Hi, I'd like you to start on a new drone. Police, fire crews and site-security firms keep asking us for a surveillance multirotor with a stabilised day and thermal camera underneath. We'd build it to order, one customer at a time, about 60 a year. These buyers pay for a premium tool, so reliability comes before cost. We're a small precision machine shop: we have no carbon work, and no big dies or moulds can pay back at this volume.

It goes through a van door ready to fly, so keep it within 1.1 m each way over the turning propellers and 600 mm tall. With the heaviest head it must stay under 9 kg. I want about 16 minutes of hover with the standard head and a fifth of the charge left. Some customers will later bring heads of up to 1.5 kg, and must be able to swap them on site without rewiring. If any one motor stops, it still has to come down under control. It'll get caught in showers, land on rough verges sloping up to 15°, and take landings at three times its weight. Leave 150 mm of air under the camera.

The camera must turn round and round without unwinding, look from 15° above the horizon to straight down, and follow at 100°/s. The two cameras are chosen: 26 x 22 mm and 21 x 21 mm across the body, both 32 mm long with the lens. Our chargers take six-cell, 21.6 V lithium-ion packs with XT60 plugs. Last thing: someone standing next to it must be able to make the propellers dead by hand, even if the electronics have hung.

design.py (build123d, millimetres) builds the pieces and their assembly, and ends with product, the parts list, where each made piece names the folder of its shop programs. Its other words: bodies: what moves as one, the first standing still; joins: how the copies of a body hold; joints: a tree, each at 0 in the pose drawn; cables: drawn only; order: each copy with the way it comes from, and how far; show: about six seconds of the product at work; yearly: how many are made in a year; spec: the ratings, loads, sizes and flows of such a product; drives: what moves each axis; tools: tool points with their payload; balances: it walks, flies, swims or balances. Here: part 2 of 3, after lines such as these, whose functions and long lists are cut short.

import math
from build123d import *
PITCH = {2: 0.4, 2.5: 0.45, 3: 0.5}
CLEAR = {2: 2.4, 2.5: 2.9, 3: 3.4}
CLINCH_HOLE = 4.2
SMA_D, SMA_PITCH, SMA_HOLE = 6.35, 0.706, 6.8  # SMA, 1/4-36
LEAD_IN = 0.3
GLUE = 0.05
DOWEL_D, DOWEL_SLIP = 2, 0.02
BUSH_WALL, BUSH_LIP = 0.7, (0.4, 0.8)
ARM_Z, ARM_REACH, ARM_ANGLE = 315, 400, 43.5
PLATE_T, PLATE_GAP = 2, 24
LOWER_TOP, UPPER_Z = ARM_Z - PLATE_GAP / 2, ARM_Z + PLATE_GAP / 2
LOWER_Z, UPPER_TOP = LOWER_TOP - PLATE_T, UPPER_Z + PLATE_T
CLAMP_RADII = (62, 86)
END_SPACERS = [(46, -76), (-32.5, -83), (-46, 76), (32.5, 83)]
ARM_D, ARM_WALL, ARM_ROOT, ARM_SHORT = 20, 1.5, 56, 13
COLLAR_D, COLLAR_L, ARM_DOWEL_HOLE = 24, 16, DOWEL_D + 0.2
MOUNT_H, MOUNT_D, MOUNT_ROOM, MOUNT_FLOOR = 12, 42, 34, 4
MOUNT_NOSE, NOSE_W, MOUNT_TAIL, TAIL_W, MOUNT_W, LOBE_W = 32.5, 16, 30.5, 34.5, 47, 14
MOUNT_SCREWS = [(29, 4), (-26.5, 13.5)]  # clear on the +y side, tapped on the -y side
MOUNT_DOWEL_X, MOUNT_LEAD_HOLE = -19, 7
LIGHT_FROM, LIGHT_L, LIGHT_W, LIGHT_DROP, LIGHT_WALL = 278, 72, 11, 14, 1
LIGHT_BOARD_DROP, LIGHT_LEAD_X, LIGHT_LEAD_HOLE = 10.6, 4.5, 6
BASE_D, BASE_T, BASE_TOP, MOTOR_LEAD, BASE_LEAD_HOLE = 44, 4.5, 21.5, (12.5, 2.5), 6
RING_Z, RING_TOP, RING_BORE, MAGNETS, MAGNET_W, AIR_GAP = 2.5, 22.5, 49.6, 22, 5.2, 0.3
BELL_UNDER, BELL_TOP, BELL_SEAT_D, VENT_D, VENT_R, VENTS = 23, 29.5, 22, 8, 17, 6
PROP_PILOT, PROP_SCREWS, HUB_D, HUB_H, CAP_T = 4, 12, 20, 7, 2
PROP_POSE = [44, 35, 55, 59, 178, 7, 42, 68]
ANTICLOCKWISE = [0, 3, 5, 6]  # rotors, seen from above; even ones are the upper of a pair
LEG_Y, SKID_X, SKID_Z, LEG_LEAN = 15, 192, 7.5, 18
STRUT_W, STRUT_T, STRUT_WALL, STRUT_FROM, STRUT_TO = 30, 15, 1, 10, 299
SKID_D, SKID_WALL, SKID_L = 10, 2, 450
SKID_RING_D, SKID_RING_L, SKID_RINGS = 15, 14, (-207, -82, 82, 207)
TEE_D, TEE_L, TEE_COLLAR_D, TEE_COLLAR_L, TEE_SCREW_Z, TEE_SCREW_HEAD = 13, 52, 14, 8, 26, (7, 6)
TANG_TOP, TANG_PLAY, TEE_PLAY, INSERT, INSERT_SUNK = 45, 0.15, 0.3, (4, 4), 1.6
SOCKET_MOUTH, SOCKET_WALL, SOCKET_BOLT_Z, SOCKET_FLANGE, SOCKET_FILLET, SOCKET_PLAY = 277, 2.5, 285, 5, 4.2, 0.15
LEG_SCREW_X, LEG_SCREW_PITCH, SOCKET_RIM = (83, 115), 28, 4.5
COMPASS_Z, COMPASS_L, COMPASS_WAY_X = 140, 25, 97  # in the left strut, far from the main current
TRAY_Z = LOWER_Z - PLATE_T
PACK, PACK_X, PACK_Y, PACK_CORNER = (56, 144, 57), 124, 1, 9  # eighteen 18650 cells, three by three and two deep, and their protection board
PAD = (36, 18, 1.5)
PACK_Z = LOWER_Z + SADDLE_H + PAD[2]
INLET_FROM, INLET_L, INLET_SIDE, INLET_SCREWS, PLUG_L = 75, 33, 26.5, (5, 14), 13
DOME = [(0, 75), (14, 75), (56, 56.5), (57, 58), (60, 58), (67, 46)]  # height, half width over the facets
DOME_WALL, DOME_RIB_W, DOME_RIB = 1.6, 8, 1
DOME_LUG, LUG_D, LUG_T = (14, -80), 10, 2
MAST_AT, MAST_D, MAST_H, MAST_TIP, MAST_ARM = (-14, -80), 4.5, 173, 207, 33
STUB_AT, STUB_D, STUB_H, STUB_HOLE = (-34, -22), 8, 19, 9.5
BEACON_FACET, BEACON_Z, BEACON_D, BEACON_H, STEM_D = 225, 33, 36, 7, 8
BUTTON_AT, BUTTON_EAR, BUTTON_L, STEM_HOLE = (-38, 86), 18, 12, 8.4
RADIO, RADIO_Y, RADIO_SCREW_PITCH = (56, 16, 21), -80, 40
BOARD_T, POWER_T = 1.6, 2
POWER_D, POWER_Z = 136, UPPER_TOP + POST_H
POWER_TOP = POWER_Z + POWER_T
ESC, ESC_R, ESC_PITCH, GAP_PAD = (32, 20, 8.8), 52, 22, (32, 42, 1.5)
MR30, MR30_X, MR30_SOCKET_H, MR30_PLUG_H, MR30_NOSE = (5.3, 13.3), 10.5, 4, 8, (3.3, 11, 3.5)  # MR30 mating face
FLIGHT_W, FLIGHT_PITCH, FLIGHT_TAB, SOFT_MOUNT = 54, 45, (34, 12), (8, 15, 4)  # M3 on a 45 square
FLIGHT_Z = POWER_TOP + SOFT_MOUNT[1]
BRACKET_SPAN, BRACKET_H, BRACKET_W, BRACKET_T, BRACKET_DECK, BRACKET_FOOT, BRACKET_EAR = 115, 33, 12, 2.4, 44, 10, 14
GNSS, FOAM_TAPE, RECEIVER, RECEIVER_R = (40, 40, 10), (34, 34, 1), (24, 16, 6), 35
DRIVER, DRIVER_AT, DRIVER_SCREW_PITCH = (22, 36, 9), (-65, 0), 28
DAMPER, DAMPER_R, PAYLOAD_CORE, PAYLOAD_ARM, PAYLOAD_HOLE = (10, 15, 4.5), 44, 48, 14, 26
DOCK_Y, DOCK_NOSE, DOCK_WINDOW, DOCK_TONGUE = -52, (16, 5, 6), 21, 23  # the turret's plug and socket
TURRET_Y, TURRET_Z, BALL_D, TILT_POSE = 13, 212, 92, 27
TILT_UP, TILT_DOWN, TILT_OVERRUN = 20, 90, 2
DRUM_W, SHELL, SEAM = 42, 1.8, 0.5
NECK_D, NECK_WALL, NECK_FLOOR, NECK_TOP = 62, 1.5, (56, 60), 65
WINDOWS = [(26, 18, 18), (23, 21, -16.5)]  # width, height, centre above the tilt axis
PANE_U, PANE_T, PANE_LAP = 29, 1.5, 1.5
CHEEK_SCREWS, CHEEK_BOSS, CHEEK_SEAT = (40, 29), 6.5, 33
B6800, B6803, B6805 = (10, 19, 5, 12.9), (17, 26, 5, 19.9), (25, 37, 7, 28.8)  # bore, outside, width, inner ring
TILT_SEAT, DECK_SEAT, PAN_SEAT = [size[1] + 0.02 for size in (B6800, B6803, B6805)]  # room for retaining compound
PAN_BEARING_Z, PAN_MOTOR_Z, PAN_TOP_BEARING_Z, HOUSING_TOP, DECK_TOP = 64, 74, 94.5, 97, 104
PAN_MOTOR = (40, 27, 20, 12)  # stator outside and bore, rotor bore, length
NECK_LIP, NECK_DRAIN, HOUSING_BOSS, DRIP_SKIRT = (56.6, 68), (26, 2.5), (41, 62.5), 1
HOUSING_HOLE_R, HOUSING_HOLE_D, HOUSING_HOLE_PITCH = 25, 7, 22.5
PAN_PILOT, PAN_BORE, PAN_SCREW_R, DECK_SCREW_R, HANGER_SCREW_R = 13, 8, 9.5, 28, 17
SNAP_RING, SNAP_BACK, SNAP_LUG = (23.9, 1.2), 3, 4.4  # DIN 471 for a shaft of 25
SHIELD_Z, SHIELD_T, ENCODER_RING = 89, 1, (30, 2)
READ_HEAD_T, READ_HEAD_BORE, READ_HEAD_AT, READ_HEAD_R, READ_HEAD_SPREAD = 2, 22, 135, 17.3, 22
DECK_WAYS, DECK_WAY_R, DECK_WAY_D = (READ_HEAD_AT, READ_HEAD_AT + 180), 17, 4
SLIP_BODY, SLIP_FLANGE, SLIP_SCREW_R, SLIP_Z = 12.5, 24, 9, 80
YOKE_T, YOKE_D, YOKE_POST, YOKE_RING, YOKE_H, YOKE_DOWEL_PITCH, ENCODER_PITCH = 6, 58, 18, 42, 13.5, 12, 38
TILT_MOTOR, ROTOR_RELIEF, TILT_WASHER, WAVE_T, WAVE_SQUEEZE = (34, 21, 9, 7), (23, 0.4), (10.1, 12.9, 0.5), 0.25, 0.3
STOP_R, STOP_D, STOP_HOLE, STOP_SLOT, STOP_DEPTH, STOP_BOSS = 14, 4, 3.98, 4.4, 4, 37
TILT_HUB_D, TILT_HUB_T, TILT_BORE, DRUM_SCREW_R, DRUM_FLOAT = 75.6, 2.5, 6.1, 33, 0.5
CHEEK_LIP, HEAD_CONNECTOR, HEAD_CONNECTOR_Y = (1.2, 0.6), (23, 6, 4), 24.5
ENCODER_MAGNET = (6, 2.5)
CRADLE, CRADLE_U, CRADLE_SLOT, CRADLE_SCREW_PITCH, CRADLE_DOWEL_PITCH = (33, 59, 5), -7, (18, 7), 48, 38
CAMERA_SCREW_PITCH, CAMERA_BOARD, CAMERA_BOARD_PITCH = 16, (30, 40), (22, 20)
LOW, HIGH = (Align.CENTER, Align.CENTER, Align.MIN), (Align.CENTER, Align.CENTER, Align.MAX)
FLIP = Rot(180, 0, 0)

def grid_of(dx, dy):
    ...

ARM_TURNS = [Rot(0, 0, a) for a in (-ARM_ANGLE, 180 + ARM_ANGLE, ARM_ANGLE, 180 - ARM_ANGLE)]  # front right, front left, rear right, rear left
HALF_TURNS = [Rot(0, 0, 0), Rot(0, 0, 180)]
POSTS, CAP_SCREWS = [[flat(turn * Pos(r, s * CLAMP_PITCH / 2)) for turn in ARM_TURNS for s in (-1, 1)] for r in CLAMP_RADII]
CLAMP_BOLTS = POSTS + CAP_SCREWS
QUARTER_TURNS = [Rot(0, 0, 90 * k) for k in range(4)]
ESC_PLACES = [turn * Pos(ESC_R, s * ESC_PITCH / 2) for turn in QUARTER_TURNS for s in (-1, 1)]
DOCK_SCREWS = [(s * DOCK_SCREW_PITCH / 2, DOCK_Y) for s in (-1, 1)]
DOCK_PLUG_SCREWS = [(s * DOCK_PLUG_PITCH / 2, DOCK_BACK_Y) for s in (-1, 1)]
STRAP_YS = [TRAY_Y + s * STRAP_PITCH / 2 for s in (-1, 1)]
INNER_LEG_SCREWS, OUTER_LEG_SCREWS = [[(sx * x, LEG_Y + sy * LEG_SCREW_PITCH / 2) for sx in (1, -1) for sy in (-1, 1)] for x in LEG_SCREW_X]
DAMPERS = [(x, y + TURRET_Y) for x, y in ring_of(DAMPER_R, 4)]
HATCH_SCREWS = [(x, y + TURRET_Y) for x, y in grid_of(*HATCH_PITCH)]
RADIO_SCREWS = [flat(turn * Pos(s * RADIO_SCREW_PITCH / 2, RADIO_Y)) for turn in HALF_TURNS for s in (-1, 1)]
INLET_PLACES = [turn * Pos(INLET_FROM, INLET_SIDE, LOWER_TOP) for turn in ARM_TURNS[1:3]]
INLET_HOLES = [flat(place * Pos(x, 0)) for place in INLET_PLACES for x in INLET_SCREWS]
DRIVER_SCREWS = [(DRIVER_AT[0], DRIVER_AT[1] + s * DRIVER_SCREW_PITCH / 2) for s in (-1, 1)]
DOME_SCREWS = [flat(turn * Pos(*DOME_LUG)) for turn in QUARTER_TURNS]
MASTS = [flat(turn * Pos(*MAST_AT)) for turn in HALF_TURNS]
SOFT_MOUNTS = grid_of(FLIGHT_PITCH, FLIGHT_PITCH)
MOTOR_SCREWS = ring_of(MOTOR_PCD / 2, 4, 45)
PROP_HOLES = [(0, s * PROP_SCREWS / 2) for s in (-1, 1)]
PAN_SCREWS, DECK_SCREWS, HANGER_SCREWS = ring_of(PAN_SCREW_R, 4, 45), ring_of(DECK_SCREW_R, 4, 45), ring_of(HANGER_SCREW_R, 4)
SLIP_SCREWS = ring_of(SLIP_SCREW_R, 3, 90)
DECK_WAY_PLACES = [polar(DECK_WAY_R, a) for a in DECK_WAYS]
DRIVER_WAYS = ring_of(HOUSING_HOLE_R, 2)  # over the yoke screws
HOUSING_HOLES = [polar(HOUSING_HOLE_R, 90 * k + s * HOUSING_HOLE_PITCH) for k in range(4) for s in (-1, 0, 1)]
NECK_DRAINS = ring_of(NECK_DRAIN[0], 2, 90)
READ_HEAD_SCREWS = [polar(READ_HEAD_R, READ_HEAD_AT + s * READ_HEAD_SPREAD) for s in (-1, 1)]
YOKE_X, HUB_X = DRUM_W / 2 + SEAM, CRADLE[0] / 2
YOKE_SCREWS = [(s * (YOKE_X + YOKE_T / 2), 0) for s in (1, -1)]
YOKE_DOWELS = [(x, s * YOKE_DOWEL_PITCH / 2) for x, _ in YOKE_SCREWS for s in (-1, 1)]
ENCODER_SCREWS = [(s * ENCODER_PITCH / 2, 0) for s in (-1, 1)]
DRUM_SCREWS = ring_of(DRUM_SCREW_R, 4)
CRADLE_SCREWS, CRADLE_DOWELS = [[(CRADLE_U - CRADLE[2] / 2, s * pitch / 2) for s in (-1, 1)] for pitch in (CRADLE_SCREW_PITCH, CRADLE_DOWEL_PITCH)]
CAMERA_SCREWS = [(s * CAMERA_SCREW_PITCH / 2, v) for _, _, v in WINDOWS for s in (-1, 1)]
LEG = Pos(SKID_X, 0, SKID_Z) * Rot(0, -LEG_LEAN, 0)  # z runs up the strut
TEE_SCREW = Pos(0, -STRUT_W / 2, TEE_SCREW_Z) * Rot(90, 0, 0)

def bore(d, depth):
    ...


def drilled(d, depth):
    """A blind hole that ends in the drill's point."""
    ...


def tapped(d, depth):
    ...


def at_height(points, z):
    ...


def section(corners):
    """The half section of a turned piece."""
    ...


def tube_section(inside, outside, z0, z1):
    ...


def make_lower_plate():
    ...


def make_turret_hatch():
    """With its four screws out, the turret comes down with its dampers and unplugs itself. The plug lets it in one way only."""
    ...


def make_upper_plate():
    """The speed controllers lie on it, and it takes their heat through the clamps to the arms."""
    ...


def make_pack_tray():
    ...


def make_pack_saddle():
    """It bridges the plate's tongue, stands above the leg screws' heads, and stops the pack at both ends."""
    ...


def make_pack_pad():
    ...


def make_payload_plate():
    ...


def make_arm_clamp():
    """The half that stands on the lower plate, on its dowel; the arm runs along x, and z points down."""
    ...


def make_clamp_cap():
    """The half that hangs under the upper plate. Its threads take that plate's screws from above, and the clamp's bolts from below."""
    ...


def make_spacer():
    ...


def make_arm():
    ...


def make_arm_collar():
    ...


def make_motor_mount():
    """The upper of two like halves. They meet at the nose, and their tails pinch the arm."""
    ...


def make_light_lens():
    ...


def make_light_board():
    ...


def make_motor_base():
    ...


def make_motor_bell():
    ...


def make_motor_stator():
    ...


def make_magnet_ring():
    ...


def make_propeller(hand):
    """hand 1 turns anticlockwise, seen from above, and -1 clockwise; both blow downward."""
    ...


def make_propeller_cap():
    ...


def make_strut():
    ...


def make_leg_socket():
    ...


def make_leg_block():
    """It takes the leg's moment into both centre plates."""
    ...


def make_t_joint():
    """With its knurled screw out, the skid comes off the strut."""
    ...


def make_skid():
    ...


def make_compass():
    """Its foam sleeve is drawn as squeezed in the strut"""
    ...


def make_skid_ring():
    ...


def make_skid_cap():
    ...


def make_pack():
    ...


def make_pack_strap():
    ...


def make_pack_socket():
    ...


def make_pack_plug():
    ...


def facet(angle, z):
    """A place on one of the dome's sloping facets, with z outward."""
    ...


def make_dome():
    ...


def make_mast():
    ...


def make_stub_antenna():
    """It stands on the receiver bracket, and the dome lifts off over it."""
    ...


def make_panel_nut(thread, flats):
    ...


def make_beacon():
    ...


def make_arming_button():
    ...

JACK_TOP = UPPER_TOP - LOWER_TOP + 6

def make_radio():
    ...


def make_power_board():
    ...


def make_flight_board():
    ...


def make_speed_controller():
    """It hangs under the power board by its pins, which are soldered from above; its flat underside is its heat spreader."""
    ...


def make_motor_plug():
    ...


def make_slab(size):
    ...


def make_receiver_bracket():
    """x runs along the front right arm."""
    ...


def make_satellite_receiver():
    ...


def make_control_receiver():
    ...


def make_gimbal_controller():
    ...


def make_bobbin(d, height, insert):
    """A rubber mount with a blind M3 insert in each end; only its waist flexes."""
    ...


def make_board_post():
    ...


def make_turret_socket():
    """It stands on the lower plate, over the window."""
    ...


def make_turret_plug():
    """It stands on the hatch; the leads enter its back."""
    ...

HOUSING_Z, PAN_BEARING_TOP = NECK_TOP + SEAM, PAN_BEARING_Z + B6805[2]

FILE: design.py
HOUSING_SECTION = [
    (B6805[1] / 2 - 2, HOUSING_BOSS[1]), (HOUSING_BOSS[0] / 2, HOUSING_BOSS[1], LEAD_IN), (HOUSING_BOSS[0] / 2, HOUSING_Z), (NECK_D / 2, HOUSING_Z, LEAD_IN),
    (NECK_D / 2, HOUSING_TOP, LEAD_IN), ((PAN_MOTOR[0] + GLUE) / 2, HOUSING_TOP, LEAD_IN), ((PAN_MOTOR[0] + GLUE) / 2, PAN_MOTOR_Z), (PAN_SEAT / 2, PAN_MOTOR_Z, LEAD_IN),
    (PAN_SEAT / 2, PAN_BEARING_Z), (B6805[1] / 2 - 2, PAN_BEARING_Z)]
DRIP_GROOVE = (HOUSING_BOSS[0] + 1, NECK_D - 2 * DRIP_SKIRT, HOUSING_Z, NECK_LIP[1] + SEAM)
DECK_THREAD, HANGER_THREAD, READ_HEAD_THREAD = 8.5, 7, 4


def make_pan_housing():
    """Its skirt hangs over the neck's lip. Two of its lightening holes take the yoke screws in and out."""
    with BuildPart() as housing:
        revolve(section(HOUSING_SECTION), Axis.Z)
        revolve(section(tube_section(*DRIP_GROOVE)), Axis.Z, mode=Mode.SUBTRACT)
        with Locations(*at_height(DECK_SCREWS, HOUSING_TOP)):
            tapped(3, DECK_THREAD)
        with Locations(*at_height(HOUSING_HOLES, HOUSING_TOP)):
            Hole(HOUSING_HOLE_D / 2)
    return housing.part


PAN_SHAFT_TOP = PAN_TOP_BEARING_Z + B6803[2]
DECK_SECTION = [
    (DECK_SEAT / 2, PAN_TOP_BEARING_Z, LEAD_IN), (PAN_MOTOR[0] / 2, PAN_TOP_BEARING_Z, LEAD_IN), (PAN_MOTOR[0] / 2, HOUSING_TOP), (NECK_D / 2, HOUSING_TOP, LEAD_IN),
    (NECK_D / 2, DECK_TOP, LEAD_IN), (SLIP_BODY / 2 + GLUE, DECK_TOP, LEAD_IN), (SLIP_BODY / 2 + GLUE, PAN_SHAFT_TOP + 0.8), (B6803[1] / 2 - 1.5, PAN_SHAFT_TOP + 0.8),
    (B6803[1] / 2 - 1.5, PAN_SHAFT_TOP), (DECK_SEAT / 2, PAN_SHAFT_TOP)]


def make_pan_deck():
    with BuildPart() as deck:
        revolve(section(DECK_SECTION), Axis.Z)
        with Locations(*at_height(DECK_SCREWS, DECK_TOP)):
            Hole(CLEAR[3] / 2)
        with Locations(*at_height(DRIVER_WAYS, DECK_TOP)):
            Hole(HOUSING_HOLE_D / 2)
        with Locations(*at_height(DECK_WAY_PLACES, DECK_TOP)):
            Hole(DECK_WAY_D / 2)
        with Locations(*at_height(HANGER_SCREWS, DECK_TOP)):
            tapped(3, HANGER_THREAD)
        with Locations(*at_height(SLIP_SCREWS, DECK_TOP)):
            Hole(2 / 2)
        with Locations(*[Pos(x, y, PAN_TOP_BEARING_Z) * FLIP for x, y in READ_HEAD_SCREWS]):
            tapped(2, READ_HEAD_THREAD)
    return deck.part


SNAP_GROOVE_TOP = PAN_BEARING_TOP + SNAP_RING[1] + 0.1
PAN_SHAFT_SECTION = [
    (PAN_BORE / 2, NECK_FLOOR[0] + 1, 0.8), ((PAN_PILOT - GLUE) / 2, NECK_FLOOR[0] + 1, LEAD_IN), ((PAN_PILOT - GLUE) / 2, NECK_FLOOR[1]), (B6805[0] / 2 + 1.5, NECK_FLOOR[1], LEAD_IN),
    (B6805[0] / 2 + 1.5, PAN_BEARING_Z), (B6805[0] / 2, PAN_BEARING_Z), (B6805[0] / 2, PAN_BEARING_TOP), (SNAP_RING[0] / 2, PAN_BEARING_TOP),
    (SNAP_RING[0] / 2, SNAP_GROOVE_TOP), (B6805[0] / 2, SNAP_GROOVE_TOP), (B6805[0] / 2, PAN_MOTOR_Z, 0.6),
    ((PAN_MOTOR[2] - GLUE) / 2, PAN_MOTOR_Z), ((PAN_MOTOR[2] - GLUE) / 2, SHIELD_Z, LEAD_IN), (B6803[0] / 2, SHIELD_Z),
    (B6803[0] / 2, PAN_SHAFT_TOP, LEAD_IN), (SLIP_BODY / 2 + 0.5, PAN_SHAFT_TOP, LEAD_IN), (SLIP_BODY / 2 + 0.5, SLIP_Z - 2), (PAN_BORE / 2, SLIP_Z - 2, LEAD_IN)]
PAN_THREAD = 7


def make_pan_shaft():
    with BuildPart() as shaft:
        revolve(section(PAN_SHAFT_SECTION), Axis.Z)
        with Locations(*[Pos(x, y, NECK_FLOOR[1]) * FLIP for x, y in PAN_SCREWS]):
            tapped(3, PAN_THREAD)
    return shaft.part


def make_encoder_shield():
    """On the shaft's shoulder, it sets the encoder ring's height and takes the motor's stray field."""
    with BuildPart() as shield:
        Cylinder(ENCODER_RING[0] / 2, SHIELD_T, align=LOW)
        Hole(B6803[0] / 2 + 0.1)
    return shield.part


NECK_FOOT = [(r, round(math.sqrt((BALL_D / 2 + SEAM) ** 2 - r ** 2), 1)) for r in (NECK_D / 2 - NECK_WALL, NECK_D / 2 - 0.3)]
NECK_SECTION = [
    *NECK_FOOT, (NECK_D / 2, NECK_FOOT[1][1]), (NECK_D / 2, NECK_TOP, LEAD_IN), (NECK_D / 2 - DRIP_SKIRT - SEAM, NECK_TOP), (NECK_D / 2 - DRIP_SKIRT - SEAM, NECK_LIP[1], LEAD_IN),
    (NECK_LIP[0] / 2, NECK_LIP[1]), (NECK_LIP[0] / 2, NECK_FLOOR[1]), (PAN_PILOT / 2, NECK_FLOOR[1], LEAD_IN), (PAN_PILOT / 2, NECK_FLOOR[0]), (NECK_D / 2 - NECK_WALL, NECK_FLOOR[0])]


def make_neck():
    with BuildPart() as neck:
        revolve(section(NECK_SECTION), Axis.Z)
        for points, d in ((PAN_SCREWS + YOKE_SCREWS, CLEAR[3]), (YOKE_DOWELS, DOWEL_D + DOWEL_SLIP), (NECK_DRAINS, NECK_DRAIN[1])):
            with Locations(*at_height(points, NECK_FLOOR[1])):
                bore(d, NECK_FLOOR[1] - NECK_FLOOR[0])
    return neck.part


def make_ring(inside, outside, z0, z1):
    with BuildPart() as ring:
        revolve(section(tube_section(inside, outside, z0, z1)), Axis.Z)
    return ring.part


def make_torque_stator(motor, slots):
    outside, inside, _, length = motor
    with BuildPart() as stator:
        with BuildSketch():
            Circle(outside / 2)
            Circle(inside / 2, mode=Mode.SUBTRACT)
            with PolarLocations(inside / 2, slots):
                Rectangle(outside - inside - 5, 1, mode=Mode.SUBTRACT)
        extrude(amount=length)
    return stator.part


def make_snap_ring():
    groove, thick = SNAP_RING
    with BuildPart() as ring:
        with BuildSketch():
            with Locations((-SNAP_BACK / 4, 0)):
                Circle(groove / 2 + 0.75 * SNAP_BACK)
            with PolarLocations((groove + SNAP_LUG) / 2, 2, -14, 28, endpoint=True):
                Circle(SNAP_LUG / 2 + 0.05)
                Circle(1, mode=Mode.SUBTRACT)
            Circle(groove / 2, mode=Mode.SUBTRACT)
            Rectangle(groove, 2.6, align=(Align.MIN, Align.CENTER), mode=Mode.SUBTRACT)
        extrude(amount=thick)
    return ring.part


def make_read_head():
    with BuildPart() as head:
        revolve(Rot(0, 0, READ_HEAD_AT - READ_HEAD_SPREAD - 10) * section(tube_section(READ_HEAD_BORE, PAN_MOTOR[0] - 0.6, -READ_HEAD_T, 0)), Axis.Z, 2 * READ_HEAD_SPREAD + 20)
        with Locations(*READ_HEAD_SCREWS):
            Hole(CLEAR[2] / 2)
    return head.part


def make_slip_ring_body():
    with BuildPart() as body:
        revolve(section([(0, SLIP_Z + 12), (PAN_BORE / 2, SLIP_Z + 12), (PAN_BORE / 2, SLIP_Z), (SLIP_BODY / 2, SLIP_Z), (SLIP_BODY / 2, DECK_TOP),
                         (SLIP_FLANGE / 2, DECK_TOP), (SLIP_FLANGE / 2, DECK_TOP + 2), (0, DECK_TOP + 2)]), Axis.Z)
        with Locations(*at_height(SLIP_SCREWS, DECK_TOP)):
            Hole(CLEAR[2] / 2)
    return body.part


def make_slip_ring_rotor():
    with BuildPart() as rotor:
        with Locations((0, 0, SLIP_Z + 12)):
            Cylinder(PAN_BORE / 2 - 0.15, 20, align=HIGH)
    return rotor.part


# ---- Turret: yoke and drum. Yoke arm, cheek and tilt hub have z outward along the tilt axis
STOP_ARC = (180 - TILT_UP - TILT_OVERRUN, TILT_UP + TILT_DOWN + 2 * TILT_OVERRUN)
YOKE_THREAD, YOKE_DOWEL_DEPTH, ENCODER_THREAD = 7.5, 5, 5


def yoke_outline():
    with BuildSketch() as outline:
        Circle(YOKE_D / 2)
        Rectangle(YOKE_POST, NECK_FLOOR[0], align=(Align.CENTER, Align.MIN))
        fillet([v for v in outline.vertices() if 1 < v.Y < YOKE_D / 2], 6)
    return outline.sketch


def stop_slot():
    with BuildSketch() as slot:
        with BuildLine():
            sweep_of_pin = CenterArc((0, 0), STOP_R, *STOP_ARC)
        SlotArc(sweep_of_pin, STOP_SLOT)
    return slot.sketch


def make_yoke_arm():
    with BuildPart() as arm:
        extrude(yoke_outline(), YOKE_T)
        Cylinder(YOKE_RING / 2, YOKE_H, align=LOW)
        with Locations((0, 0, YOKE_H)):
            bore(TILT_MOTOR[0] + GLUE, YOKE_H - YOKE_T)
        with Locations((0, 0, YOKE_T)):
            bore(*ROTOR_RELIEF)
        Cylinder(TILT_SEAT / 2, B6800[2], align=LOW, mode=Mode.SUBTRACT)
        Hole(B6800[1] / 2 - 1.5)
        chamfer([e for e in arm.edges().filter_by(GeomType.CIRCLE) if (round(e.radius, 3), round(e.arc_center.Z, 3)) in ((round(TILT_SEAT / 2, 3), 0), ((TILT_MOTOR[0] + GLUE) / 2, YOKE_H))], LEAD_IN)
        extrude(stop_slot(), STOP_DEPTH, dir=(0, 0, 1), mode=Mode.SUBTRACT)
        with Locations(*grid_of(*CHEEK_SCREWS)):
            Hole(2 / 2)
        with Locations(*at_height(ENCODER_SCREWS, YOKE_H)):
            tapped(2, ENCODER_THREAD)
        with Locations(Plane((0, NECK_FLOOR[0], YOKE_T / 2), x_dir=(1, 0, 0), z_dir=(0, 1, 0))):
            tapped(3, YOKE_THREAD)
            with GridLocations(YOKE_DOWEL_PITCH, 0, 2, 1):
                drilled(DOWEL_D, YOKE_DOWEL_DEPTH)
    return arm.part


def make_cheek():
    """Its origin is the centre of the ball. Its lip reaches into the drum, behind the seam."""
    lip, gap = CHEEK_LIP
    outer, tip, web = TILT_HUB_D / 2 + 0.2 - gap, HUB_X + TILT_HUB_T + gap, math.sqrt((BALL_D / 2 - SHELL / 2) ** 2 - (YOKE_X + lip) ** 2)
    with BuildPart() as room:
        Sphere(BALL_D / 2 - SHELL)
        with Locations(*at_height(grid_of(*CHEEK_SCREWS), YOKE_X + YOKE_T)):
            Cylinder(CHEEK_BOSS / 2, BALL_D / 2, align=LOW, mode=Mode.SUBTRACT)
    with BuildPart() as cheek:
        Sphere(BALL_D / 2)
        split(bisect_by=Plane.XY.offset(YOKE_X))
        add(room.part, mode=Mode.SUBTRACT)
        revolve(section([(outer - lip, tip), (outer, tip), (outer, YOKE_X), (web, YOKE_X), (web, YOKE_X + lip), (outer - lip, YOKE_X + lip)]), Axis.Z)
        with Locations(Plane.ZX.offset(YOKE_D / 2)):
            Cylinder(NECK_D / 2 + SEAM / 2, BALL_D, align=LOW, mode=Mode.SUBTRACT)
        with Locations(*at_height(grid_of(*CHEEK_SCREWS), CHEEK_SEAT)):
            Hole(CLEAR[2] / 2)
            Cylinder(4.3 / 2, BALL_D, align=LOW, mode=Mode.SUBTRACT)
    return cheek.part


HUB_SHOULDER, HUB_STEP = YOKE_X - HUB_X - TILT_WASHER[2], YOKE_X - HUB_X + YOKE_T
TILT_HUB_L = HUB_STEP + TILT_MOTOR[3]
TILT_HUB_SECTION = [
    (TILT_BORE / 2, 0, 0.8), (TILT_HUB_D / 2, 0, LEAD_IN), (TILT_HUB_D / 2, TILT_HUB_T, LEAD_IN), (STOP_BOSS / 2, TILT_HUB_T),
    (STOP_BOSS / 2, HUB_SHOULDER, LEAD_IN), (B6800[0] / 2, HUB_SHOULDER), (B6800[0] / 2, HUB_STEP, 0.15),
    ((TILT_MOTOR[2] - GLUE) / 2, HUB_STEP), ((TILT_MOTOR[2] - GLUE) / 2, TILT_HUB_L, LEAD_IN), (TILT_BORE / 2, TILT_HUB_L, LEAD_IN)]


def make_tilt_hub():
    """x is the optical axis. Both hubs are dowelled to the cradle, which makes them one axle."""
    with BuildPart() as hub:
        revolve(section(TILT_HUB_SECTION), Axis.Z)
        with Locations(*DRUM_SCREWS, *CRADLE_SCREWS):
            Hole(CLEAR[2] / 2)
        with Locations(*CRADLE_DOWELS):
            Hole((DOWEL_D + DOWEL_SLIP) / 2)
        with Locations((STOP_R, 0)):
            Hole(STOP_HOLE / 2)
    return hub.part


def make_camera_drum():
    """z is the tilt axis and x the optical axis; -y is up. It is screwed to the right hub and stands clear of the left."""
    with BuildPart() as room:
        Sphere(BALL_D / 2 - SHELL, rotation=(0, 0, 150))
        Box(2 * BALL_D, 2 * BALL_D, 2 * HUB_X, mode=Mode.INTERSECT)
        with BuildSketch():
            with PolarLocations(DRUM_SCREW_R + 6, 4):
                SlotCenterToCenter(12, 7)  # bars for the hub's screws
        extrude(amount=DRUM_W, both=True, mode=Mode.SUBTRACT)
        for width, height, v in WINDOWS:
            with Locations((PANE_U, -v, 0)):
                Box(BALL_D, height + 2 * PANE_LAP, width + 2 * PANE_LAP, align=(Align.MIN, Align.CENTER, Align.CENTER), mode=Mode.SUBTRACT)
    with BuildPart() as drum:
        Sphere(BALL_D / 2, rotation=(0, 0, 150))
        Box(2 * BALL_D, 2 * BALL_D, DRUM_W, mode=Mode.INTERSECT)
        add(room.part, mode=Mode.SUBTRACT)
        with Locations(Pos(0, 0, HUB_X), FLIP * Pos(0, 0, HUB_X - DRUM_FLOAT)):
            Cylinder(TILT_HUB_D / 2 + 0.2, DRUM_W, align=LOW, mode=Mode.SUBTRACT)
        with Locations(*at_height(DRUM_SCREWS, HUB_X)):
            bore(1.8, 8)
        with BuildSketch(Plane.YZ.offset(PANE_U)):
            for width, height, v in WINDOWS:
                with Locations((-v, 0)):
                    RectangleRounded(height, width, 1.5)
        extrude(amount=BALL_D, mode=Mode.SUBTRACT)
    return drum.part


CRADLE_THREAD, CRADLE_DOWEL_DEPTH = 4.5, 2.5


def make_camera_cradle():
    """z is the optical axis, x the tilt axis and y up."""
    with BuildPart() as cradle:
        Box(*CRADLE, align=HIGH)
        with BuildSketch():
            SlotOverall(*CRADLE_SLOT)
        extrude(amount=-CRADLE[2], mode=Mode.SUBTRACT)
        with Locations(*CAMERA_SCREWS):
            Hole(CLEAR[2] / 2)
        with Locations(*grid_of(*CAMERA_BOARD_PITCH)):
            Hole(2 / 2)
        with Locations(*[Plane((s * HUB_X, 0, -CRADLE[2] / 2), x_dir=(0, 1, 0), z_dir=(s, 0, 0)) for s in (-1, 1)]):
            with GridLocations(CRADLE_SCREW_PITCH, 0, 2, 1):
                tapped(2, CRADLE_THREAD)
            with GridLocations(CRADLE_DOWEL_PITCH, 0, 2, 1):
                drilled(DOWEL_D, CRADLE_DOWEL_DEPTH + 1)
    return cradle.part


def make_camera(body, lens_d):
    with BuildPart() as camera:
        Box(*body, align=LOW)
        chamfer(camera.edges().filter_by(Axis.Z), 1)
        Cylinder(lens_d / 2, PANE_U - CRADLE_U - 4, align=LOW)
        with Locations((0, 0, PANE_U - CRADLE_U - 4)):
            bore(lens_d - 3, 1.5)
        with Locations(*[Pos(s * CAMERA_SCREW_PITCH / 2, 0, 0) * FLIP for s in (-1, 1)]):
            bore(2, 4.5)
    return camera.part


def make_camera_board():
    with BuildPart() as board:
        with Locations(*grid_of(*CAMERA_BOARD_PITCH)):
            Cylinder(2, 3, align=LOW)
        with Locations((0, 0, 3)):
            Box(*CAMERA_BOARD, BOARD_T, align=LOW)
            Box(14, 14, BOARD_T + 2.5, align=LOW)
        with Locations(*grid_of(*CAMERA_BOARD_PITCH)):
            Hole(CLEAR[2] / 2)
    return board.part


def make_pane(window):
    with BuildPart() as pane:
        Box(window[0] + 2 * PANE_LAP - 0.4, window[1] + 2 * PANE_LAP - 0.4, PANE_T, align=HIGH)
    return pane.part


def make_tilt_encoder():
    with BuildPart() as encoder:
        with BuildSketch():
            SlotCenterToCenter(ENCODER_PITCH - 6, 12)
        extrude(amount=1)
        Box(5, 4.4, 2.1, align=LOW)
        with Locations(*ENCODER_SCREWS):
            Hole(CLEAR[2] / 2)
    return encoder.part


# ---- Standard parts
def make_screw(d, length, head_d, head_h, key, crown=0.2):
    with BuildPart() as screw:
        Cylinder(head_d / 2, head_h, align=LOW)
        fillet(screw.edges().sort_by(Axis.Z)[-1], crown)
        Cylinder(d / 2, length, align=HIGH)
        chamfer(screw.edges().sort_by(Axis.Z)[0], 0.12 * d)
        with BuildSketch(Plane.XY.offset(head_h)):
            RegularPolygon(key / 2, 6, major_radius=False)
        extrude(amount=-0.55 * head_h, mode=Mode.SUBTRACT)
    return screw.part


def make_cap_screw(d, length):
    return make_screw(d, length, {2: 3.8, 3: 5.5}[d], d, d - 0.5)


def make_button_screw(length):
    return make_screw(3, length, 5.7, 1.65, 2, 1.4)


def make_lock_nut():
    with BuildPart() as nut:
        with BuildSketch():
            RegularPolygon(5.5 / 2, 6, major_radius=False)
        extrude(amount=2.4)
        Cylinder(2.6, 4, align=LOW)
        Hole(3 / 2)
    return nut.part


def make_clinch_nut():
    with BuildPart() as nut:
        revolve(section([(1.5, -0.9), (CLINCH_HOLE / 2, -0.9), (CLINCH_HOLE / 2, 0), (3.15, 0), (3.15, 1.5), (1.5, 1.5)]), Axis.Z)
    return nut.part


def make_dowel(d, length):
    with BuildPart() as dowel:
        Cylinder(d / 2, length, align=LOW)
        chamfer(dowel.edges().filter_by(GeomType.CIRCLE), d / 10)
    return dowel.part


def make_cable_bush(hole, wall):
    """It is pushed into a hole, down to its flange on z = 0."""
    bore_r, lip_r, thick = hole / 2 - BUSH_WALL, hole / 2 + BUSH_LIP[0], BUSH_LIP[1]
    with BuildPart() as bush:
        revolve(section([(bore_r, -wall, 0.3), (hole / 2, -wall), (hole / 2, 0), (lip_r, 0), (lip_r, thick), (bore_r, thick, 0.3)]), Axis.Z)
    return bush.part


def make_wave_washer():
    """At its free height."""
    inside, outside, room = TILT_WASHER
    rise = room + WAVE_SQUEEZE - WAVE_T
    with BuildPart() as washer:
        with BuildSketch(Plane.XZ):
            with BuildLine():
                arcs = [ThreePointArc((-outside / 2 - 0.05, z), (0, z + rise), (outside / 2 + 0.05, z)) for z in (0, WAVE_T)]
                for end in (0, 1):
                    Line(arcs[0] @ end, arcs[1] @ end)
            make_face()
        extrude(amount=outside, both=True)
        Cylinder(outside / 2, outside, mode=Mode.INTERSECT)
        Hole(inside / 2)
    return washer.part


def make_cradle_grommet():
    with BuildPart() as grommet:
        with BuildSketch():
            SlotOverall(*[size + 2 * BUSH_LIP[0] for size in CRADLE_SLOT])
        extrude(amount=BUSH_LIP[1])
        with BuildSketch():
            SlotOverall(*CRADLE_SLOT)
        extrude(amount=-CRADLE[2])
        with BuildSketch():
            SlotOverall(*[size - 2 * BUSH_WALL for size in CRADLE_SLOT])
        extrude(amount=CRADLE[2], both=True, mode=Mode.SUBTRACT)
    return grommet.part


def make_inner_ring(bearing):
    inside, _, width, land = bearing
    with BuildPart() as ring:
        revolve(section([(inside / 2, 0, 0.2), (land / 2, 0), (land / 2, width), (inside / 2, width, 0.2)]), Axis.Z)
    return ring.part


def make_outer_ring(bearing):
    inside, outside, width, land = bearing
    with BuildPart() as ring:
        revolve(section([(land / 2 + 0.25, 0), (outside / 2, 0, 0.3), (outside / 2, width, 0.3), (land / 2 + 0.25, width)]), Axis.Z)
        with Locations(FLIP, Pos(0, 0, width)):
            bore(outside - 0.3 * (outside - inside), 0.3)  # the shields lie below the faces
    return ring.part


# ---- Places
ARMS = [Pos(0, 0, ARM_Z) * turn for turn in ARM_TURNS]
MOUNTS = [arm * Pos(ARM_REACH, 0, 0) * side for arm in ARMS for side in (Rot(0, 0, 0), FLIP)]
MOTORS = [mount * Pos(0, 0, MOUNT_H) for mount in MOUNTS]
ROTORS = [motor * Rot(0, 0, (-1) ** k * (PROP_POSE[k] - ARM_TURNS[k // 2].orientation.Z)) for k, motor in enumerate(MOTORS)]
PROPELLERS = [rotor * Pos(0, 0, BELL_TOP + HUB_H) * FLIP if k % 2 else rotor * Pos(0, 0, BELL_TOP) for k, rotor in enumerate(ROTORS)]
CLOCKWISE = [k for k in range(8) if k not in ANTICLOCKWISE]
LIGHTS = [arm * Pos(LIGHT_FROM, 0, 0) for arm in ARMS]
CAPS = [arm * Pos(r, 0, 0) for r in CLAMP_RADII for arm in ARMS]
CLAMPS = [cap * FLIP for cap in CAPS]
LEGS = [Pos(0, LEG_Y, 0) * turn * LEG for turn in HALF_TURNS[::-1]]
ALONG_SKID, ACROSS_SKID = Rot(90, 0, 0), Rot(0, 90, 0)
PACKS = [Pos(s * PACK_X, PACK_Y, PACK_Z) for s in (1, -1)]
STRAPS = [pack * Pos(0, y - PACK_Y, 0) for pack in PACKS for y in STRAP_YS]
RADIOS = [turn * Pos(0, RADIO_Y, LOWER_TOP) for turn in HALF_TURNS]
ESCS = [Pos(0, 0, POWER_Z) * place for place in ESC_PLACES]
MOTOR_PLUGS = [esc * Pos(MR30_X, 0, MR30_SOCKET_H) for esc in ESCS]
DOME_PLACE = Pos(0, 0, UPPER_TOP)
BEACON, BUTTON = DOME_PLACE * facet(BEACON_FACET, BEACON_Z), Pos(*BUTTON_AT, UPPER_TOP)
BRACKET = Pos(0, 0, POWER_TOP) * ARM_TURNS[0]
BRACKET_TOP = BRACKET * Pos(0, 0, BRACKET_H)
STUB = Pos(*STUB_AT, POWER_TOP + BRACKET_H)
BRACKET_POSTS, BOARD_POSTS = POSTS[:2] + POSTS[6:], POSTS[2:6]
DOCK = Pos(0, DOCK_Y, LOWER_Z)
PAYLOAD_Z = TURRET_Z + DECK_TOP
TURRET = Pos(0, TURRET_Y, TURRET_Z)
SIDES = [TURRET * turn * Plane.YZ.location for turn in HALF_TURNS]  # right and left, z outward
YOKES = [side * Pos(0, 0, YOKE_X) for side in SIDES]
SIGHT = TURRET * Rot(TILT_POSE, 0, 0) * Plane.XZ.location  # z along the line of sight
DRUM = SIGHT * Plane((0, 0, 0), x_dir=(0, 0, 1), z_dir=(1, 0, 0)).location
HUBS = [DRUM * side * Pos(0, 0, HUB_X) for side in (Rot(0, 0, 0), FLIP)]
CRADLE_PLACE = SIGHT * Pos(0, 0, CRADLE_U)
CRADLE_BACK = CRADLE_PLACE * Pos(0, 0, -CRADLE[2]) * FLIP


def above(points, z, frame=Pos()):
    return [frame * Pos(x, y, z) for x, y in points]


def below(points, z, frame=Pos()):
    return [place * FLIP for place in above(points, z, frame)]


if __name__ == "__main__":
    tray, saddle, pad, spacer, arm, collar = make_pack_tray(), make_pack_saddle(), make_pack_pad(), make_spacer(), make_arm(), make_arm_collar()
    clamp, clamp_cap, mount, lens, light_board = make_arm_clamp(), make_clamp_cap(), make_motor_mount(), make_light_lens(), make_light_board()
    base, bell, stator, magnet_ring = make_motor_base(), make_motor_bell(), make_motor_stator(), make_magnet_ring()
    right_hand, left_hand, propeller_cap = make_propeller(1), make_propeller(-1), make_propeller_cap()
    strut, leg_socket, tee, skid, skid_ring, skid_cap = make_strut(), make_leg_socket(), make_t_joint(), make_skid(), make_skid_ring(), make_skid_cap()
    pack, strap, pack_socket, pack_plug = make_pack(), make_pack_strap(), make_pack_socket(), make_pack_plug()
    radio, mast, post, damper, soft_mount = make_radio(), make_mast(), make_board_post(), make_bobbin(*DAMPER), make_bobbin(*SOFT_MOUNT)
    esc, motor_plug, gap_pad = make_speed_controller(), make_motor_plug(), make_slab(GAP_PAD)
    leg_block, yoke_arm, cheek, tilt_hub = make_leg_block(), make_yoke_arm(), make_cheek(), make_tilt_hub()
    inner = {size: make_inner_ring(size) for size in (B6800, B6803, B6805)}
    outer = {size: make_outer_ring(size) for size in inner}
    button = {length: make_button_screw(length) for length in (5, 6, 8, 10, 14, 20)}
    m2 = {length: make_cap_screw(2, length) for length in (5, 6, 8, 10)}
    m3 = {length: make_cap_screw(3, length) for length in (20, 25, 35)}
    lock_nut, clinch_nut, panel_nut, insert = make_lock_nut(), make_clinch_nut(), make_panel_nut(STEM_D, 10), make_ring(3, INSERT[0], -INSERT[1], 0)
    lead_bush, deck_bush = make_cable_bush(MOUNT_LEAD_HOLE, MOUNT_FLOOR), make_cable_bush(DECK_WAY_D, DECK_TOP - PAN_TOP_BEARING_Z)
    arm_bush = make_cable_bush(ARM_D - 2 * ARM_WALL, 4)
    tapping_screw, tee_screw = make_screw(2.2, 9.5, 4.2, 1.8, 1.5, 0.9), make_screw(3, 8, *TEE_SCREW_HEAD, 2.5, 0.8)
    dowel = {length: make_dowel(DOWEL_D, length) for length in (4, 5, 8, 14)}
    assembly = Compound(children=[
        Pos(0, 0, LOWER_Z) * make_lower_plate(),  # Lower plate-1
        Pos(0, 0, UPPER_Z) * make_upper_plate(),  # Upper plate-1
        Pos(0, 0, TRAY_Z) * tray,  # Pack tray-1
        Pos(0, 0, LOWER_Z) * Rot(0, 180, 0) * tray,  # Pack tray-2
        *[place * Pos(0, 0, LOWER_Z - PACK_Z) * saddle for place in PACKS],  # Pack saddle
        *[place * Pos(0, 0, -PAD[2]) * pad for place in STRAPS],  # Pack pad
        *[place * clamp for place in CLAMPS],  # Arm clamp
        *[place * clamp_cap for place in CAPS],  # Clamp cap
        *[place * Pos(0, 0, ARM_D / 2 - ARM_WALL + 0.1) * dowel[5] for place in CLAMPS[:4]],  # Root dowel
        *[place * Pos(0, 0, ARM_D / 2 + 0.2) * dowel[4] for place in CLAMPS[4:]],  # Clamp dowel
        *[place * spacer for place in above(END_SPACERS, LOWER_TOP)],  # Spacer
        *[Pos(s * LEG_SCREW_X[0], LEG_Y, LOWER_TOP) * leg_block for s in (1, -1)],  # Leg block
        *[place * m3[20] for place in below(CLAMP_BOLTS, LOWER_Z)],  # Frame bolt, thread lock
        *[place * button[6] for place in above(CAP_SCREWS + END_SPACERS, UPPER_TOP) + below(END_SPACERS, LOWER_Z)],  # Plate screw, thread lock
        *[place * arm for place in ARMS],  # Arm
        *[place * Pos(ARM_REACH - MOUNT_TAIL - COLLAR_L, 0, 0) * ACROSS_SKID * collar for place in ARMS],  # Arm collar
        *[place * Pos(ARM_ROOT, 0, 0) * ACROSS_SKID * FLIP * arm_bush for place in ARMS],  # Arm bush
        *[place * lens for place in LIGHTS[:2]],  # Front light lens
        *[place * lens for place in LIGHTS[2:]],  # Rear light lens
        *[place * Pos(LIGHT_L / 2, 0, -LIGHT_BOARD_DROP) * FLIP * light_board for place in LIGHTS],  # Light board
        *[place * mount for place in MOUNTS[:4]],  # Front motor mount
        *[place * mount for place in MOUNTS[4:]],  # Rear motor mount
        *[place * Pos(MOUNT_DOWEL_X, 0, -5) * dowel[5] for place in MOTORS],  # Mount dowel
        *[place * button[20] for motor in MOTORS for place in above(MOUNT_SCREWS, 0, motor)],  # Mount screw, thread lock
        *[place * button[8] for motor in MOTORS for place in below(MOTOR_SCREWS, -MOUNT_FLOOR, motor)],  # Motor screw, thread lock
        *[place * lead_bush for place in [*[motor * Pos(*MOTOR_LEAD, -MOUNT_FLOOR) * FLIP for motor in MOTORS], Pos(-COMPASS_WAY_X, LEG_Y, LOWER_TOP)]],  # Lead bush
        *[place * base for place in MOTORS],  # Motor base
        *[place * stator for place in MOTORS],  # Motor stator
        *[place * bell for place in ROTORS],  # Motor bell
        *[place * magnet_ring for place in ROTORS],  # Magnet ring
        *[PROPELLERS[k] * right_hand for k in ANTICLOCKWISE],  # Propeller CCW
        *[PROPELLERS[k] * left_hand for k in CLOCKWISE],  # Propeller CW
        *[place * Pos(0, 0, BELL_TOP + HUB_H) * propeller_cap for place in ROTORS],  # Hub cap

        *[place * button[14] for rotor in ROTORS for place in above(PROP_HOLES, BELL_TOP + HUB_H + CAP_T, rotor)],  # Hub screw, thread lock
        *[place * leg_socket for place in LEGS],  # Leg socket
        *[place * strut for place in LEGS],  # Strut
        *[place * tee for place in LEGS],  # T-joint
        *[place * skid for place in LEGS],  # Skid
        *[place * ACROSS_SKID * Pos(0, 0, -7) * dowel[14] for place in LEGS],  # Skid pin
        *[place * ALONG_SKID * Pos(0, 0, y) * skid_ring for place in LEGS for y in SKID_RINGS],  # Skid ring
        *[place * Rot(90 * s, 0, 0) * Pos(0, 0, SKID_L / 2) * skid_cap for place in LEGS for s in (1, -1)],  # Skid cap
        *[place * TEE_SCREW * Pos(0, 0, -INSERT_SUNK) * insert for place in LEGS],  # T-joint insert
        *[place * TEE_SCREW * tee_screw for place in LEGS],  # T-joint screw
        LEGS[0] * Pos(0, 0, COMPASS_Z) * make_compass(),  # Compass-1
        *[place * Pos(STRUT_T / 2 + SOCKET_WALL, 0, SOCKET_BOLT_Z) * ACROSS_SKID * m3[25] for place in LEGS],  # Socket bolt
        *[place * Pos(-STRUT_T / 2 - SOCKET_WALL, 0, SOCKET_BOLT_Z) * ACROSS_SKID * FLIP * lock_nut for place in LEGS],  # Socket nut
        *[place * button[10] for place in above(OUTER_LEG_SCREWS, LOWER_TOP)],  # Leg screw, thread lock
        *[place * m3[35] for place in above(INNER_LEG_SCREWS, UPPER_TOP)],  # Leg bolt, thread lock
        *[place * pack for place in PACKS],  # Battery pack
        *[place * strap for place in STRAPS],  # Pack strap
        *[place * pack_socket for place in INLET_PLACES],  # Pack socket
        *[place * Pos(INLET_L, 0, 0) * pack_plug for place in INLET_PLACES],  # Pack plug
        RADIOS[0] * radio,  # Video transmitter-1
        RADIOS[1] * radio,  # Telemetry radio-1
        Pos(*DRIVER_AT, LOWER_TOP) * make_gimbal_controller(),  # Gimbal controller-1
        DOCK * Pos(0, 0, PLATE_T) * make_turret_socket(),  # Turret socket-1
        *[place * button[6] for place in below(RADIO_SCREWS + INLET_HOLES + DRIVER_SCREWS + DOCK_SCREWS, LOWER_Z)],  # Unit screw, thread lock
        *[Pos(*at, UPPER_TOP) * turn * mast for at, turn in zip(MASTS, HALF_TURNS)],  # Mast antenna
        *[place * clinch_nut for place in below(DOME_SCREWS, UPPER_Z)],  # Dome nut
        *[place * post for place in above(POSTS, UPPER_TOP)],  # Board post
        *[place * button[6] for place in above(BOARD_POSTS, POWER_TOP)],  # Post screw, thread lock
        *[turn * Pos(ESC_R, 0, UPPER_TOP) * gap_pad for turn in QUARTER_TURNS],  # Thermal pad
        Pos(0, 0, POWER_Z) * make_power_board(),  # Power board-1
        *[place * esc for place in ESCS],  # Speed controller
        *[place * motor_plug for place in MOTOR_PLUGS],  # Motor plug
        *[place * soft_mount for place in above(SOFT_MOUNTS, POWER_TOP)],  # Soft mount
        *[place * button[5] for place in below(SOFT_MOUNTS, POWER_Z) + above(SOFT_MOUNTS, FLIGHT_Z + BOARD_T)],  # Soft mount screw, thread lock
        Pos(0, 0, FLIGHT_Z) * make_flight_board(),  # Flight board-1
        BRACKET * make_receiver_bracket(),  # Receiver bracket-1
        *[place * button[8] for place in above(BRACKET_POSTS, POWER_TOP + BRACKET_T)],  # Bracket screw, thread lock
        BRACKET_TOP * make_slab(FOAM_TAPE),  # Foam tape-1
        BRACKET_TOP * Pos(0, 0, FOAM_TAPE[2]) * make_satellite_receiver(),  # Satellite receiver-1
        BRACKET_TOP * Pos(RECEIVER_R, 0) * make_control_receiver(),  # Control receiver-1
        DOME_PLACE * make_dome(),  # Dome-1
        *[place * button[6] for place in above(DOME_SCREWS, UPPER_TOP + LUG_T)],  # Dome screw, thread lock
        BEACON * make_beacon(),  # Beacon-1
        BUTTON * make_arming_button(),  # Arming button-1
        *[place * Pos(0, 0, -wall) * FLIP * panel_nut for place, wall in ((BEACON, DOME_WALL), (BUTTON, PLATE_T))],  # Panel nut
        STUB * make_stub_antenna(),  # Stub antenna-1
        STUB * Pos(0, 0, -BRACKET_T) * FLIP * make_panel_nut(SMA_D, 8),  # Stub nut-1
        DOME_PLACE * Pos(*STUB_AT, DOME[-1][0]) * make_cable_bush(STUB_HOLE, DOME_WALL),  # Roof bush-1
        *[place * clinch_nut for place in above(HATCH_SCREWS, LOWER_TOP)],  # Hatch nut
        Pos(0, TURRET_Y, TRAY_Z) * make_turret_hatch(),  # Turret hatch-1
        DOCK * make_turret_plug(),  # Turret plug-1
        *[place * m2[6] for place in below(DOCK_PLUG_SCREWS, -PLATE_T, DOCK)],  # Plug screw, thread lock
        *[place * button[6] for place in below(HATCH_SCREWS, TRAY_Z)],  # Hatch screw, thread lock
        *[place * damper for place in above(DAMPERS, LOWER_Z)],  # Payload damper
        Pos(0, TURRET_Y, PAYLOAD_Z) * make_payload_plate(),  # Payload plate-1
        *[place * button[6] for place in above(DAMPERS, PAYLOAD_Z + PLATE_T) + below(DAMPERS, TRAY_Z)],  # Damper screw, thread lock
        *[place * button[8] for place in above(HANGER_SCREWS, DECK_TOP + PLATE_T, TURRET)],  # Turret screw, thread lock
        TURRET * make_pan_housing(),  # Pan housing-1
        TURRET * make_pan_deck(),  # Pan deck-1
        *[place * deck_bush for place in above(DECK_WAY_PLACES, DECK_TOP, TURRET)],  # Deck bush
        *[place * button[14] for place in above(DECK_SCREWS, DECK_TOP, TURRET)],  # Deck screw, thread lock
        TURRET * Pos(0, 0, PAN_BEARING_Z) * outer[B6805],  # Pan bearing outer ring-1
        TURRET * Pos(0, 0, PAN_BEARING_Z) * inner[B6805],  # Pan bearing inner ring-1
        TURRET * Pos(0, 0, PAN_TOP_BEARING_Z) * outer[B6803],  # Deck bearing outer ring-1
        TURRET * Pos(0, 0, PAN_TOP_BEARING_Z) * inner[B6803],  # Deck bearing inner ring-1
        TURRET * Pos(0, 0, PAN_MOTOR_Z) * make_torque_stator(PAN_MOTOR, 18),  # Pan stator-1
        TURRET * make_ring(PAN_MOTOR[2], PAN_MOTOR[1] - 2 * AIR_GAP, PAN_MOTOR_Z, PAN_MOTOR_Z + PAN_MOTOR[3]),  # Pan rotor-1
        TURRET * Pos(0, 0, SHIELD_Z) * make_encoder_shield(),  # Encoder shield-1
        TURRET * Pos(0, 0, SHIELD_Z + SHIELD_T) * make_ring(B6803[0] + GLUE, ENCODER_RING[0], 0, ENCODER_RING[1]),  # Pan encoder ring-1
        TURRET * Pos(0, 0, PAN_TOP_BEARING_Z) * make_read_head(),  # Pan encoder head-1
        *[place * m2[5] for place in below(READ_HEAD_SCREWS, PAN_TOP_BEARING_Z - READ_HEAD_T, TURRET)],  # Read head screw, thread lock
        TURRET * make_slip_ring_body(),  # Slip ring body-1
        TURRET * make_slip_ring_rotor(),  # Slip ring rotor-1
        *[place * m2[5] for place in above(SLIP_SCREWS, DECK_TOP + 2, TURRET)],  # Slip ring screw, nylon patch
        TURRET * make_pan_shaft(),  # Pan shaft-1
        TURRET * Pos(0, 0, PAN_BEARING_TOP) * make_snap_ring(),  # Snap ring-1
        TURRET * make_neck(),  # Neck-1
        *[place * button[10] for place in below(PAN_SCREWS, NECK_FLOOR[0], TURRET)],  # Neck screw, thread lock
        *[place * yoke_arm for place in YOKES],  # Yoke arm
        *[place * dowel[8] for place in above(YOKE_DOWELS, NECK_FLOOR[1] - 8, TURRET)],  # Yoke dowel
        *[place * button[10] for place in above(YOKE_SCREWS, NECK_FLOOR[1], TURRET)],  # Yoke screw, thread lock
        *[place * outer[B6800] for place in YOKES],  # Tilt bearing outer ring
        *[place * inner[B6800] for place in YOKES],  # Tilt bearing inner ring
        HUBS[0] * Pos(0, 0, HUB_SHOULDER) * make_ring(*TILT_WASHER[:2], 0, TILT_WASHER[2]),  # Tilt shim-1
        HUBS[1] * Pos(0, 0, HUB_SHOULDER - WAVE_SQUEEZE / 2) * make_wave_washer(),  # Tilt wave washer-1
        YOKES[0] * Pos(0, HEAD_CONNECTOR_Y, YOKE_T) * make_slab(HEAD_CONNECTOR),  # Head connector-1
        YOKES[0] * Pos(0, 0, YOKE_T) * make_torque_stator(TILT_MOTOR, 12),  # Tilt stator-1
        HUBS[0] * make_ring(TILT_MOTOR[2], TILT_MOTOR[1] - 2 * AIR_GAP, HUB_STEP, TILT_HUB_L),  # Tilt rotor-1
        YOKES[1] * Pos(0, 0, YOKE_H) * make_tilt_encoder(),  # Tilt encoder-1
        *[place * m2[5] for place in above(ENCODER_SCREWS, YOKE_H + 1, YOKES[1])],  # Encoder screw, thread lock
        HUBS[1] * Pos(0, 0, TILT_HUB_L - ENCODER_MAGNET[1]) * make_dowel(*ENCODER_MAGNET),  # Encoder magnet-1
        *[place * cheek for place in SIDES],  # Cheek
        *[place * m2[10] for side in SIDES for place in above(grid_of(*CHEEK_SCREWS), CHEEK_SEAT, side)],  # Cheek screw, thread lock
        DRUM * make_camera_drum(),  # Camera drum-1
        *[place * tilt_hub for place in HUBS],  # Tilt hub
        HUBS[0] * Pos(0, 0, TILT_HUB_L) * make_cable_bush(TILT_BORE, TILT_HUB_L),  # Hub bush-1
        HUBS[0] * Pos(STOP_R, 0, 0) * make_dowel(STOP_D, 8),  # Stop pin-1
        *[place * tapping_screw for place in above(DRUM_SCREWS, TILT_HUB_T, HUBS[0])],  # Drum screw
        *[place * dowel[5] for hub in HUBS for place in above(CRADLE_DOWELS, -CRADLE_DOWEL_DEPTH, hub)],  # Cradle dowel
        *[place * m2[6] for hub in HUBS for place in above(CRADLE_SCREWS, TILT_HUB_T, hub)],  # Cradle screw, thread lock
        CRADLE_PLACE * make_camera_cradle(),  # Camera cradle-1
        CRADLE_PLACE * make_cradle_grommet(),  # Cradle grommet-1
        CRADLE_PLACE * Pos(0, WINDOWS[0][2], 0) * make_camera((26, 22, 21), 16),  # Daylight camera-1
        CRADLE_PLACE * Pos(0, WINDOWS[1][2], 0) * make_camera((21, 21, 19), 17),  # Thermal camera-1
        *[place * m2[8] for place in below(CAMERA_SCREWS, -CRADLE[2], CRADLE_PLACE)],  # Camera screw, thread lock
        CRADLE_BACK * make_camera_board(),  # Camera board-1
        *[place * m2[8] for place in above(grid_of(*CAMERA_BOARD_PITCH), 3 + BOARD_T, CRADLE_BACK)],  # Camera board screw, thread lock
        SIGHT * Pos(0, WINDOWS[0][2], PANE_U) * make_pane(WINDOWS[0]),  # Daylight window-1
        SIGHT * Pos(0, WINDOWS[1][2], PANE_U) * make_pane(WINDOWS[1]),  # Thermal window-1
    ])


# ---- The product
def spot(place, *point):
    return [round(v, 3) for v in (place * Pos(*point)).position]


def way(place, *direction):
    return [round(v, 5) for v in (place * Pos(*direction)).position - place.position]


def copies(name, first, last=None):
    """Names of copies first to last, or 1 to first."""
    return [f"{name}-{n}" for n in (range(first, last + 1) if last else range(1, first + 1))]


def made(folder, material, finish, **more):
    return {"folder": folder, "material": material, "finish": finish, **more}


def bought(name, finish, material, grams, *threads, **more):
    return {"bought": name, "finish": finish, "material": material, "grams": grams, **({"threads": list(threads)} if threads else {}), **more}


def thread(d, start, end, male=False, pitch=None):
    return {"male": male, "d": d, "pitch": pitch or PITCH[d], "from": list(start), "to": list(end)}


def holes(d, points, z0, z1):
    return [thread(d, (x, y, z0), (x, y, z1)) for x, y in points]


def bobbin_threads(d, height, insert):
    return [thread(3, (0, 0, 0), (0, 0, insert)), thread(3, (0, 0, height), (0, 0, height - insert))]


def standard(name, *pieces, finish="blackened steel"):
    return {piece: {"bought": name, "finish": finish} for piece in pieces}


ALU, PLATE = "aluminium 6061-T6", "aluminium 7075-T6"
BLACK, PALE = "#17181b anodised", "#d3d6c9 paint"
OUTRUNNER = "brushless outrunner motor 4514, balanced, 24 slots 22 poles, 380 rpm/V, 22.2 V 19 A"
PAN_SET, TILT_SET = "frameless torque motor 40 x 12, 12 V 1.2 A", "frameless torque motor 34 x 7, 12 V 0.7 A"
RING_ENCODER, SLIP_RING = "magnetic ring encoder 17 x 30, 14 bit, 5 V", "capsule slip ring 12.5 mm, 18 ways 2 A"
PLUG_PAIR, DOCK_PAIR = "XT60 anti-spark plug and socket, 60 A, 180 A peak", "floating blind-mate connector, 24 ways 2 A and one coax, keyed"
RADIO_THREADS = [*holes(3, [(s * RADIO_SCREW_PITCH / 2, 0) for s in (-1, 1)], 0, 6),
                 thread(SMA_D, (MAST_AT[0], 0, JACK_TOP - 6), (MAST_AT[0], 0, JACK_TOP), True, SMA_PITCH)]
CAMERA_THREADS = holes(2, [(s * CAMERA_SCREW_PITCH / 2, 0) for s in (-1, 1)], 0, 4.5)
PIECES = {
    "Lower plate": made("lower_plate", PLATE, BLACK), "Upper plate": made("upper_plate", PLATE, BLACK),
    "Pack tray": made("pack_tray", PLATE, BLACK), "Payload plate": made("payload_plate", PLATE, BLACK), "Turret hatch": made("turret_hatch", PLATE, BLACK),
    "Hub cap": made("propeller_cap", PLATE, BLACK), "Pack pad": made("pack_pad", "foam", "black rubber"),
    "Pack saddle": made("pack_saddle", "PA12", "#17181b plastic"), "Encoder shield": made("encoder_shield", "steel DC01", "zinc steel"),
    "Arm clamp": made("arm_clamp", ALU, BLACK), "Clamp cap": made("clamp_cap", ALU, BLACK), "Spacer": made("spacer", ALU, "aluminium"),
    "Arm": made("arm", ALU, BLACK), "Arm collar": made("arm_collar", ALU, BLACK),
    "Front motor mount": made("motor_mount", ALU, "#f59012 anodised"), "Rear motor mount": made("motor_mount", ALU, "#33353f anodised"),
    "Front light lens": made("light_lens", "resin", "#d8141e plastic"), "Rear light lens": made("light_lens", "resin", "#33307a plastic"),
    "Light board": made("light_board", "FR4", "white plastic"),
    "Leg block": made("leg_block", ALU, BLACK), "Leg socket": made("leg_socket", ALU, BLACK), "Strut": made("strut", ALU, BLACK), "Skid": made("skid", PLATE, BLACK),
    "T-joint": made("t_joint", "PA12", "#17181b plastic"),
    "Skid ring": made("skid_ring", "rubber EPDM", "black rubber"), "Skid cap": made("skid_cap", "rubber EPDM", "black rubber"),
    "Dome": made("dome", "PA12", "#1c1e24 paint"), "Receiver bracket": made("receiver_bracket", "PA12", "#d8d8d2 plastic"),
    "Power board": made("power_board", "FR4", "#1c6b3c plastic"), "Flight board": made("flight_board", "FR4", "#1c6b3c plastic"),
    "Pan housing": made("pan_housing", ALU, "#8b8e86 paint"), "Pan deck": made("pan_deck", ALU, "aluminium"),
    "Pan shaft": made("pan_shaft", ALU, "aluminium"), "Neck": made("neck", ALU, PALE),
    "Yoke arm": made("yoke_arm", ALU, "aluminium"), "Tilt hub": made("tilt_hub", ALU, "aluminium"), "Camera cradle": made("camera_cradle", ALU, "aluminium"),
    "Cheek": made("cheek", "PA12", PALE), "Camera drum": made("camera_drum", "PA12", PALE),
    "Motor base": bought(OUTRUNNER, BLACK, "aluminium", 26, *holes(3, MOTOR_SCREWS, 0, BASE_T)), "Motor stator": bought(OUTRUNNER, "copper", "electrical steel", 105),
    "Motor bell": bought(OUTRUNNER, "#dc9a3c anodised", "aluminium", 26, *holes(3, PROP_HOLES, BELL_TOP, BELL_UNDER)), "Magnet ring": bought(OUTRUNNER, "#101114 paint", "steel", 52),
    "Propeller CCW": bought("carbon propeller 16 x 5.4 inch, anticlockwise", "#3a3032 plastic", "carbon fibre", 28),
    "Propeller CW": bought("carbon propeller 16 x 5.4 inch, clockwise", "#3a3032 plastic", "carbon fibre", 28),
    "Battery pack": bought("lithium-ion battery 6S3P of 18650 power cells, 21.6 V 9 Ah 90 A, with protection board, thermistor and balance lead", "#d01c34 plastic", "plastic", 920),
    "Pack strap": bought("hook-and-loop battery strap 18 x 280", "black rubber", "fabric", 6, flexible=True),
    "Pack socket": bought(PLUG_PAIR + ", socket in a panel holder", "black plastic", "PA6", 8, *holes(3, [(x, 0) for x in INLET_SCREWS], 0, 5.5)),
    "Pack plug": bought(PLUG_PAIR + ", plug", "#f0d23c plastic", "PA6", 5),
    "Speed controller": bought("brushless speed controller module 6S 30 A, with heat spreader, enable input, current telemetry and MR30 socket", "#2d4f9c paint", "aluminium", 16),
    "Motor plug": bought("MR30 plug, three poles, 30 A peak", "#f0d23c plastic", "PA6", 1.5),
    "Thermal pad": bought("extra soft thermal gap pad 32 x 42 x 1.5, 3 W/mK, self-adhesive", "#8b8e86 plastic", "silicone", 5.5),
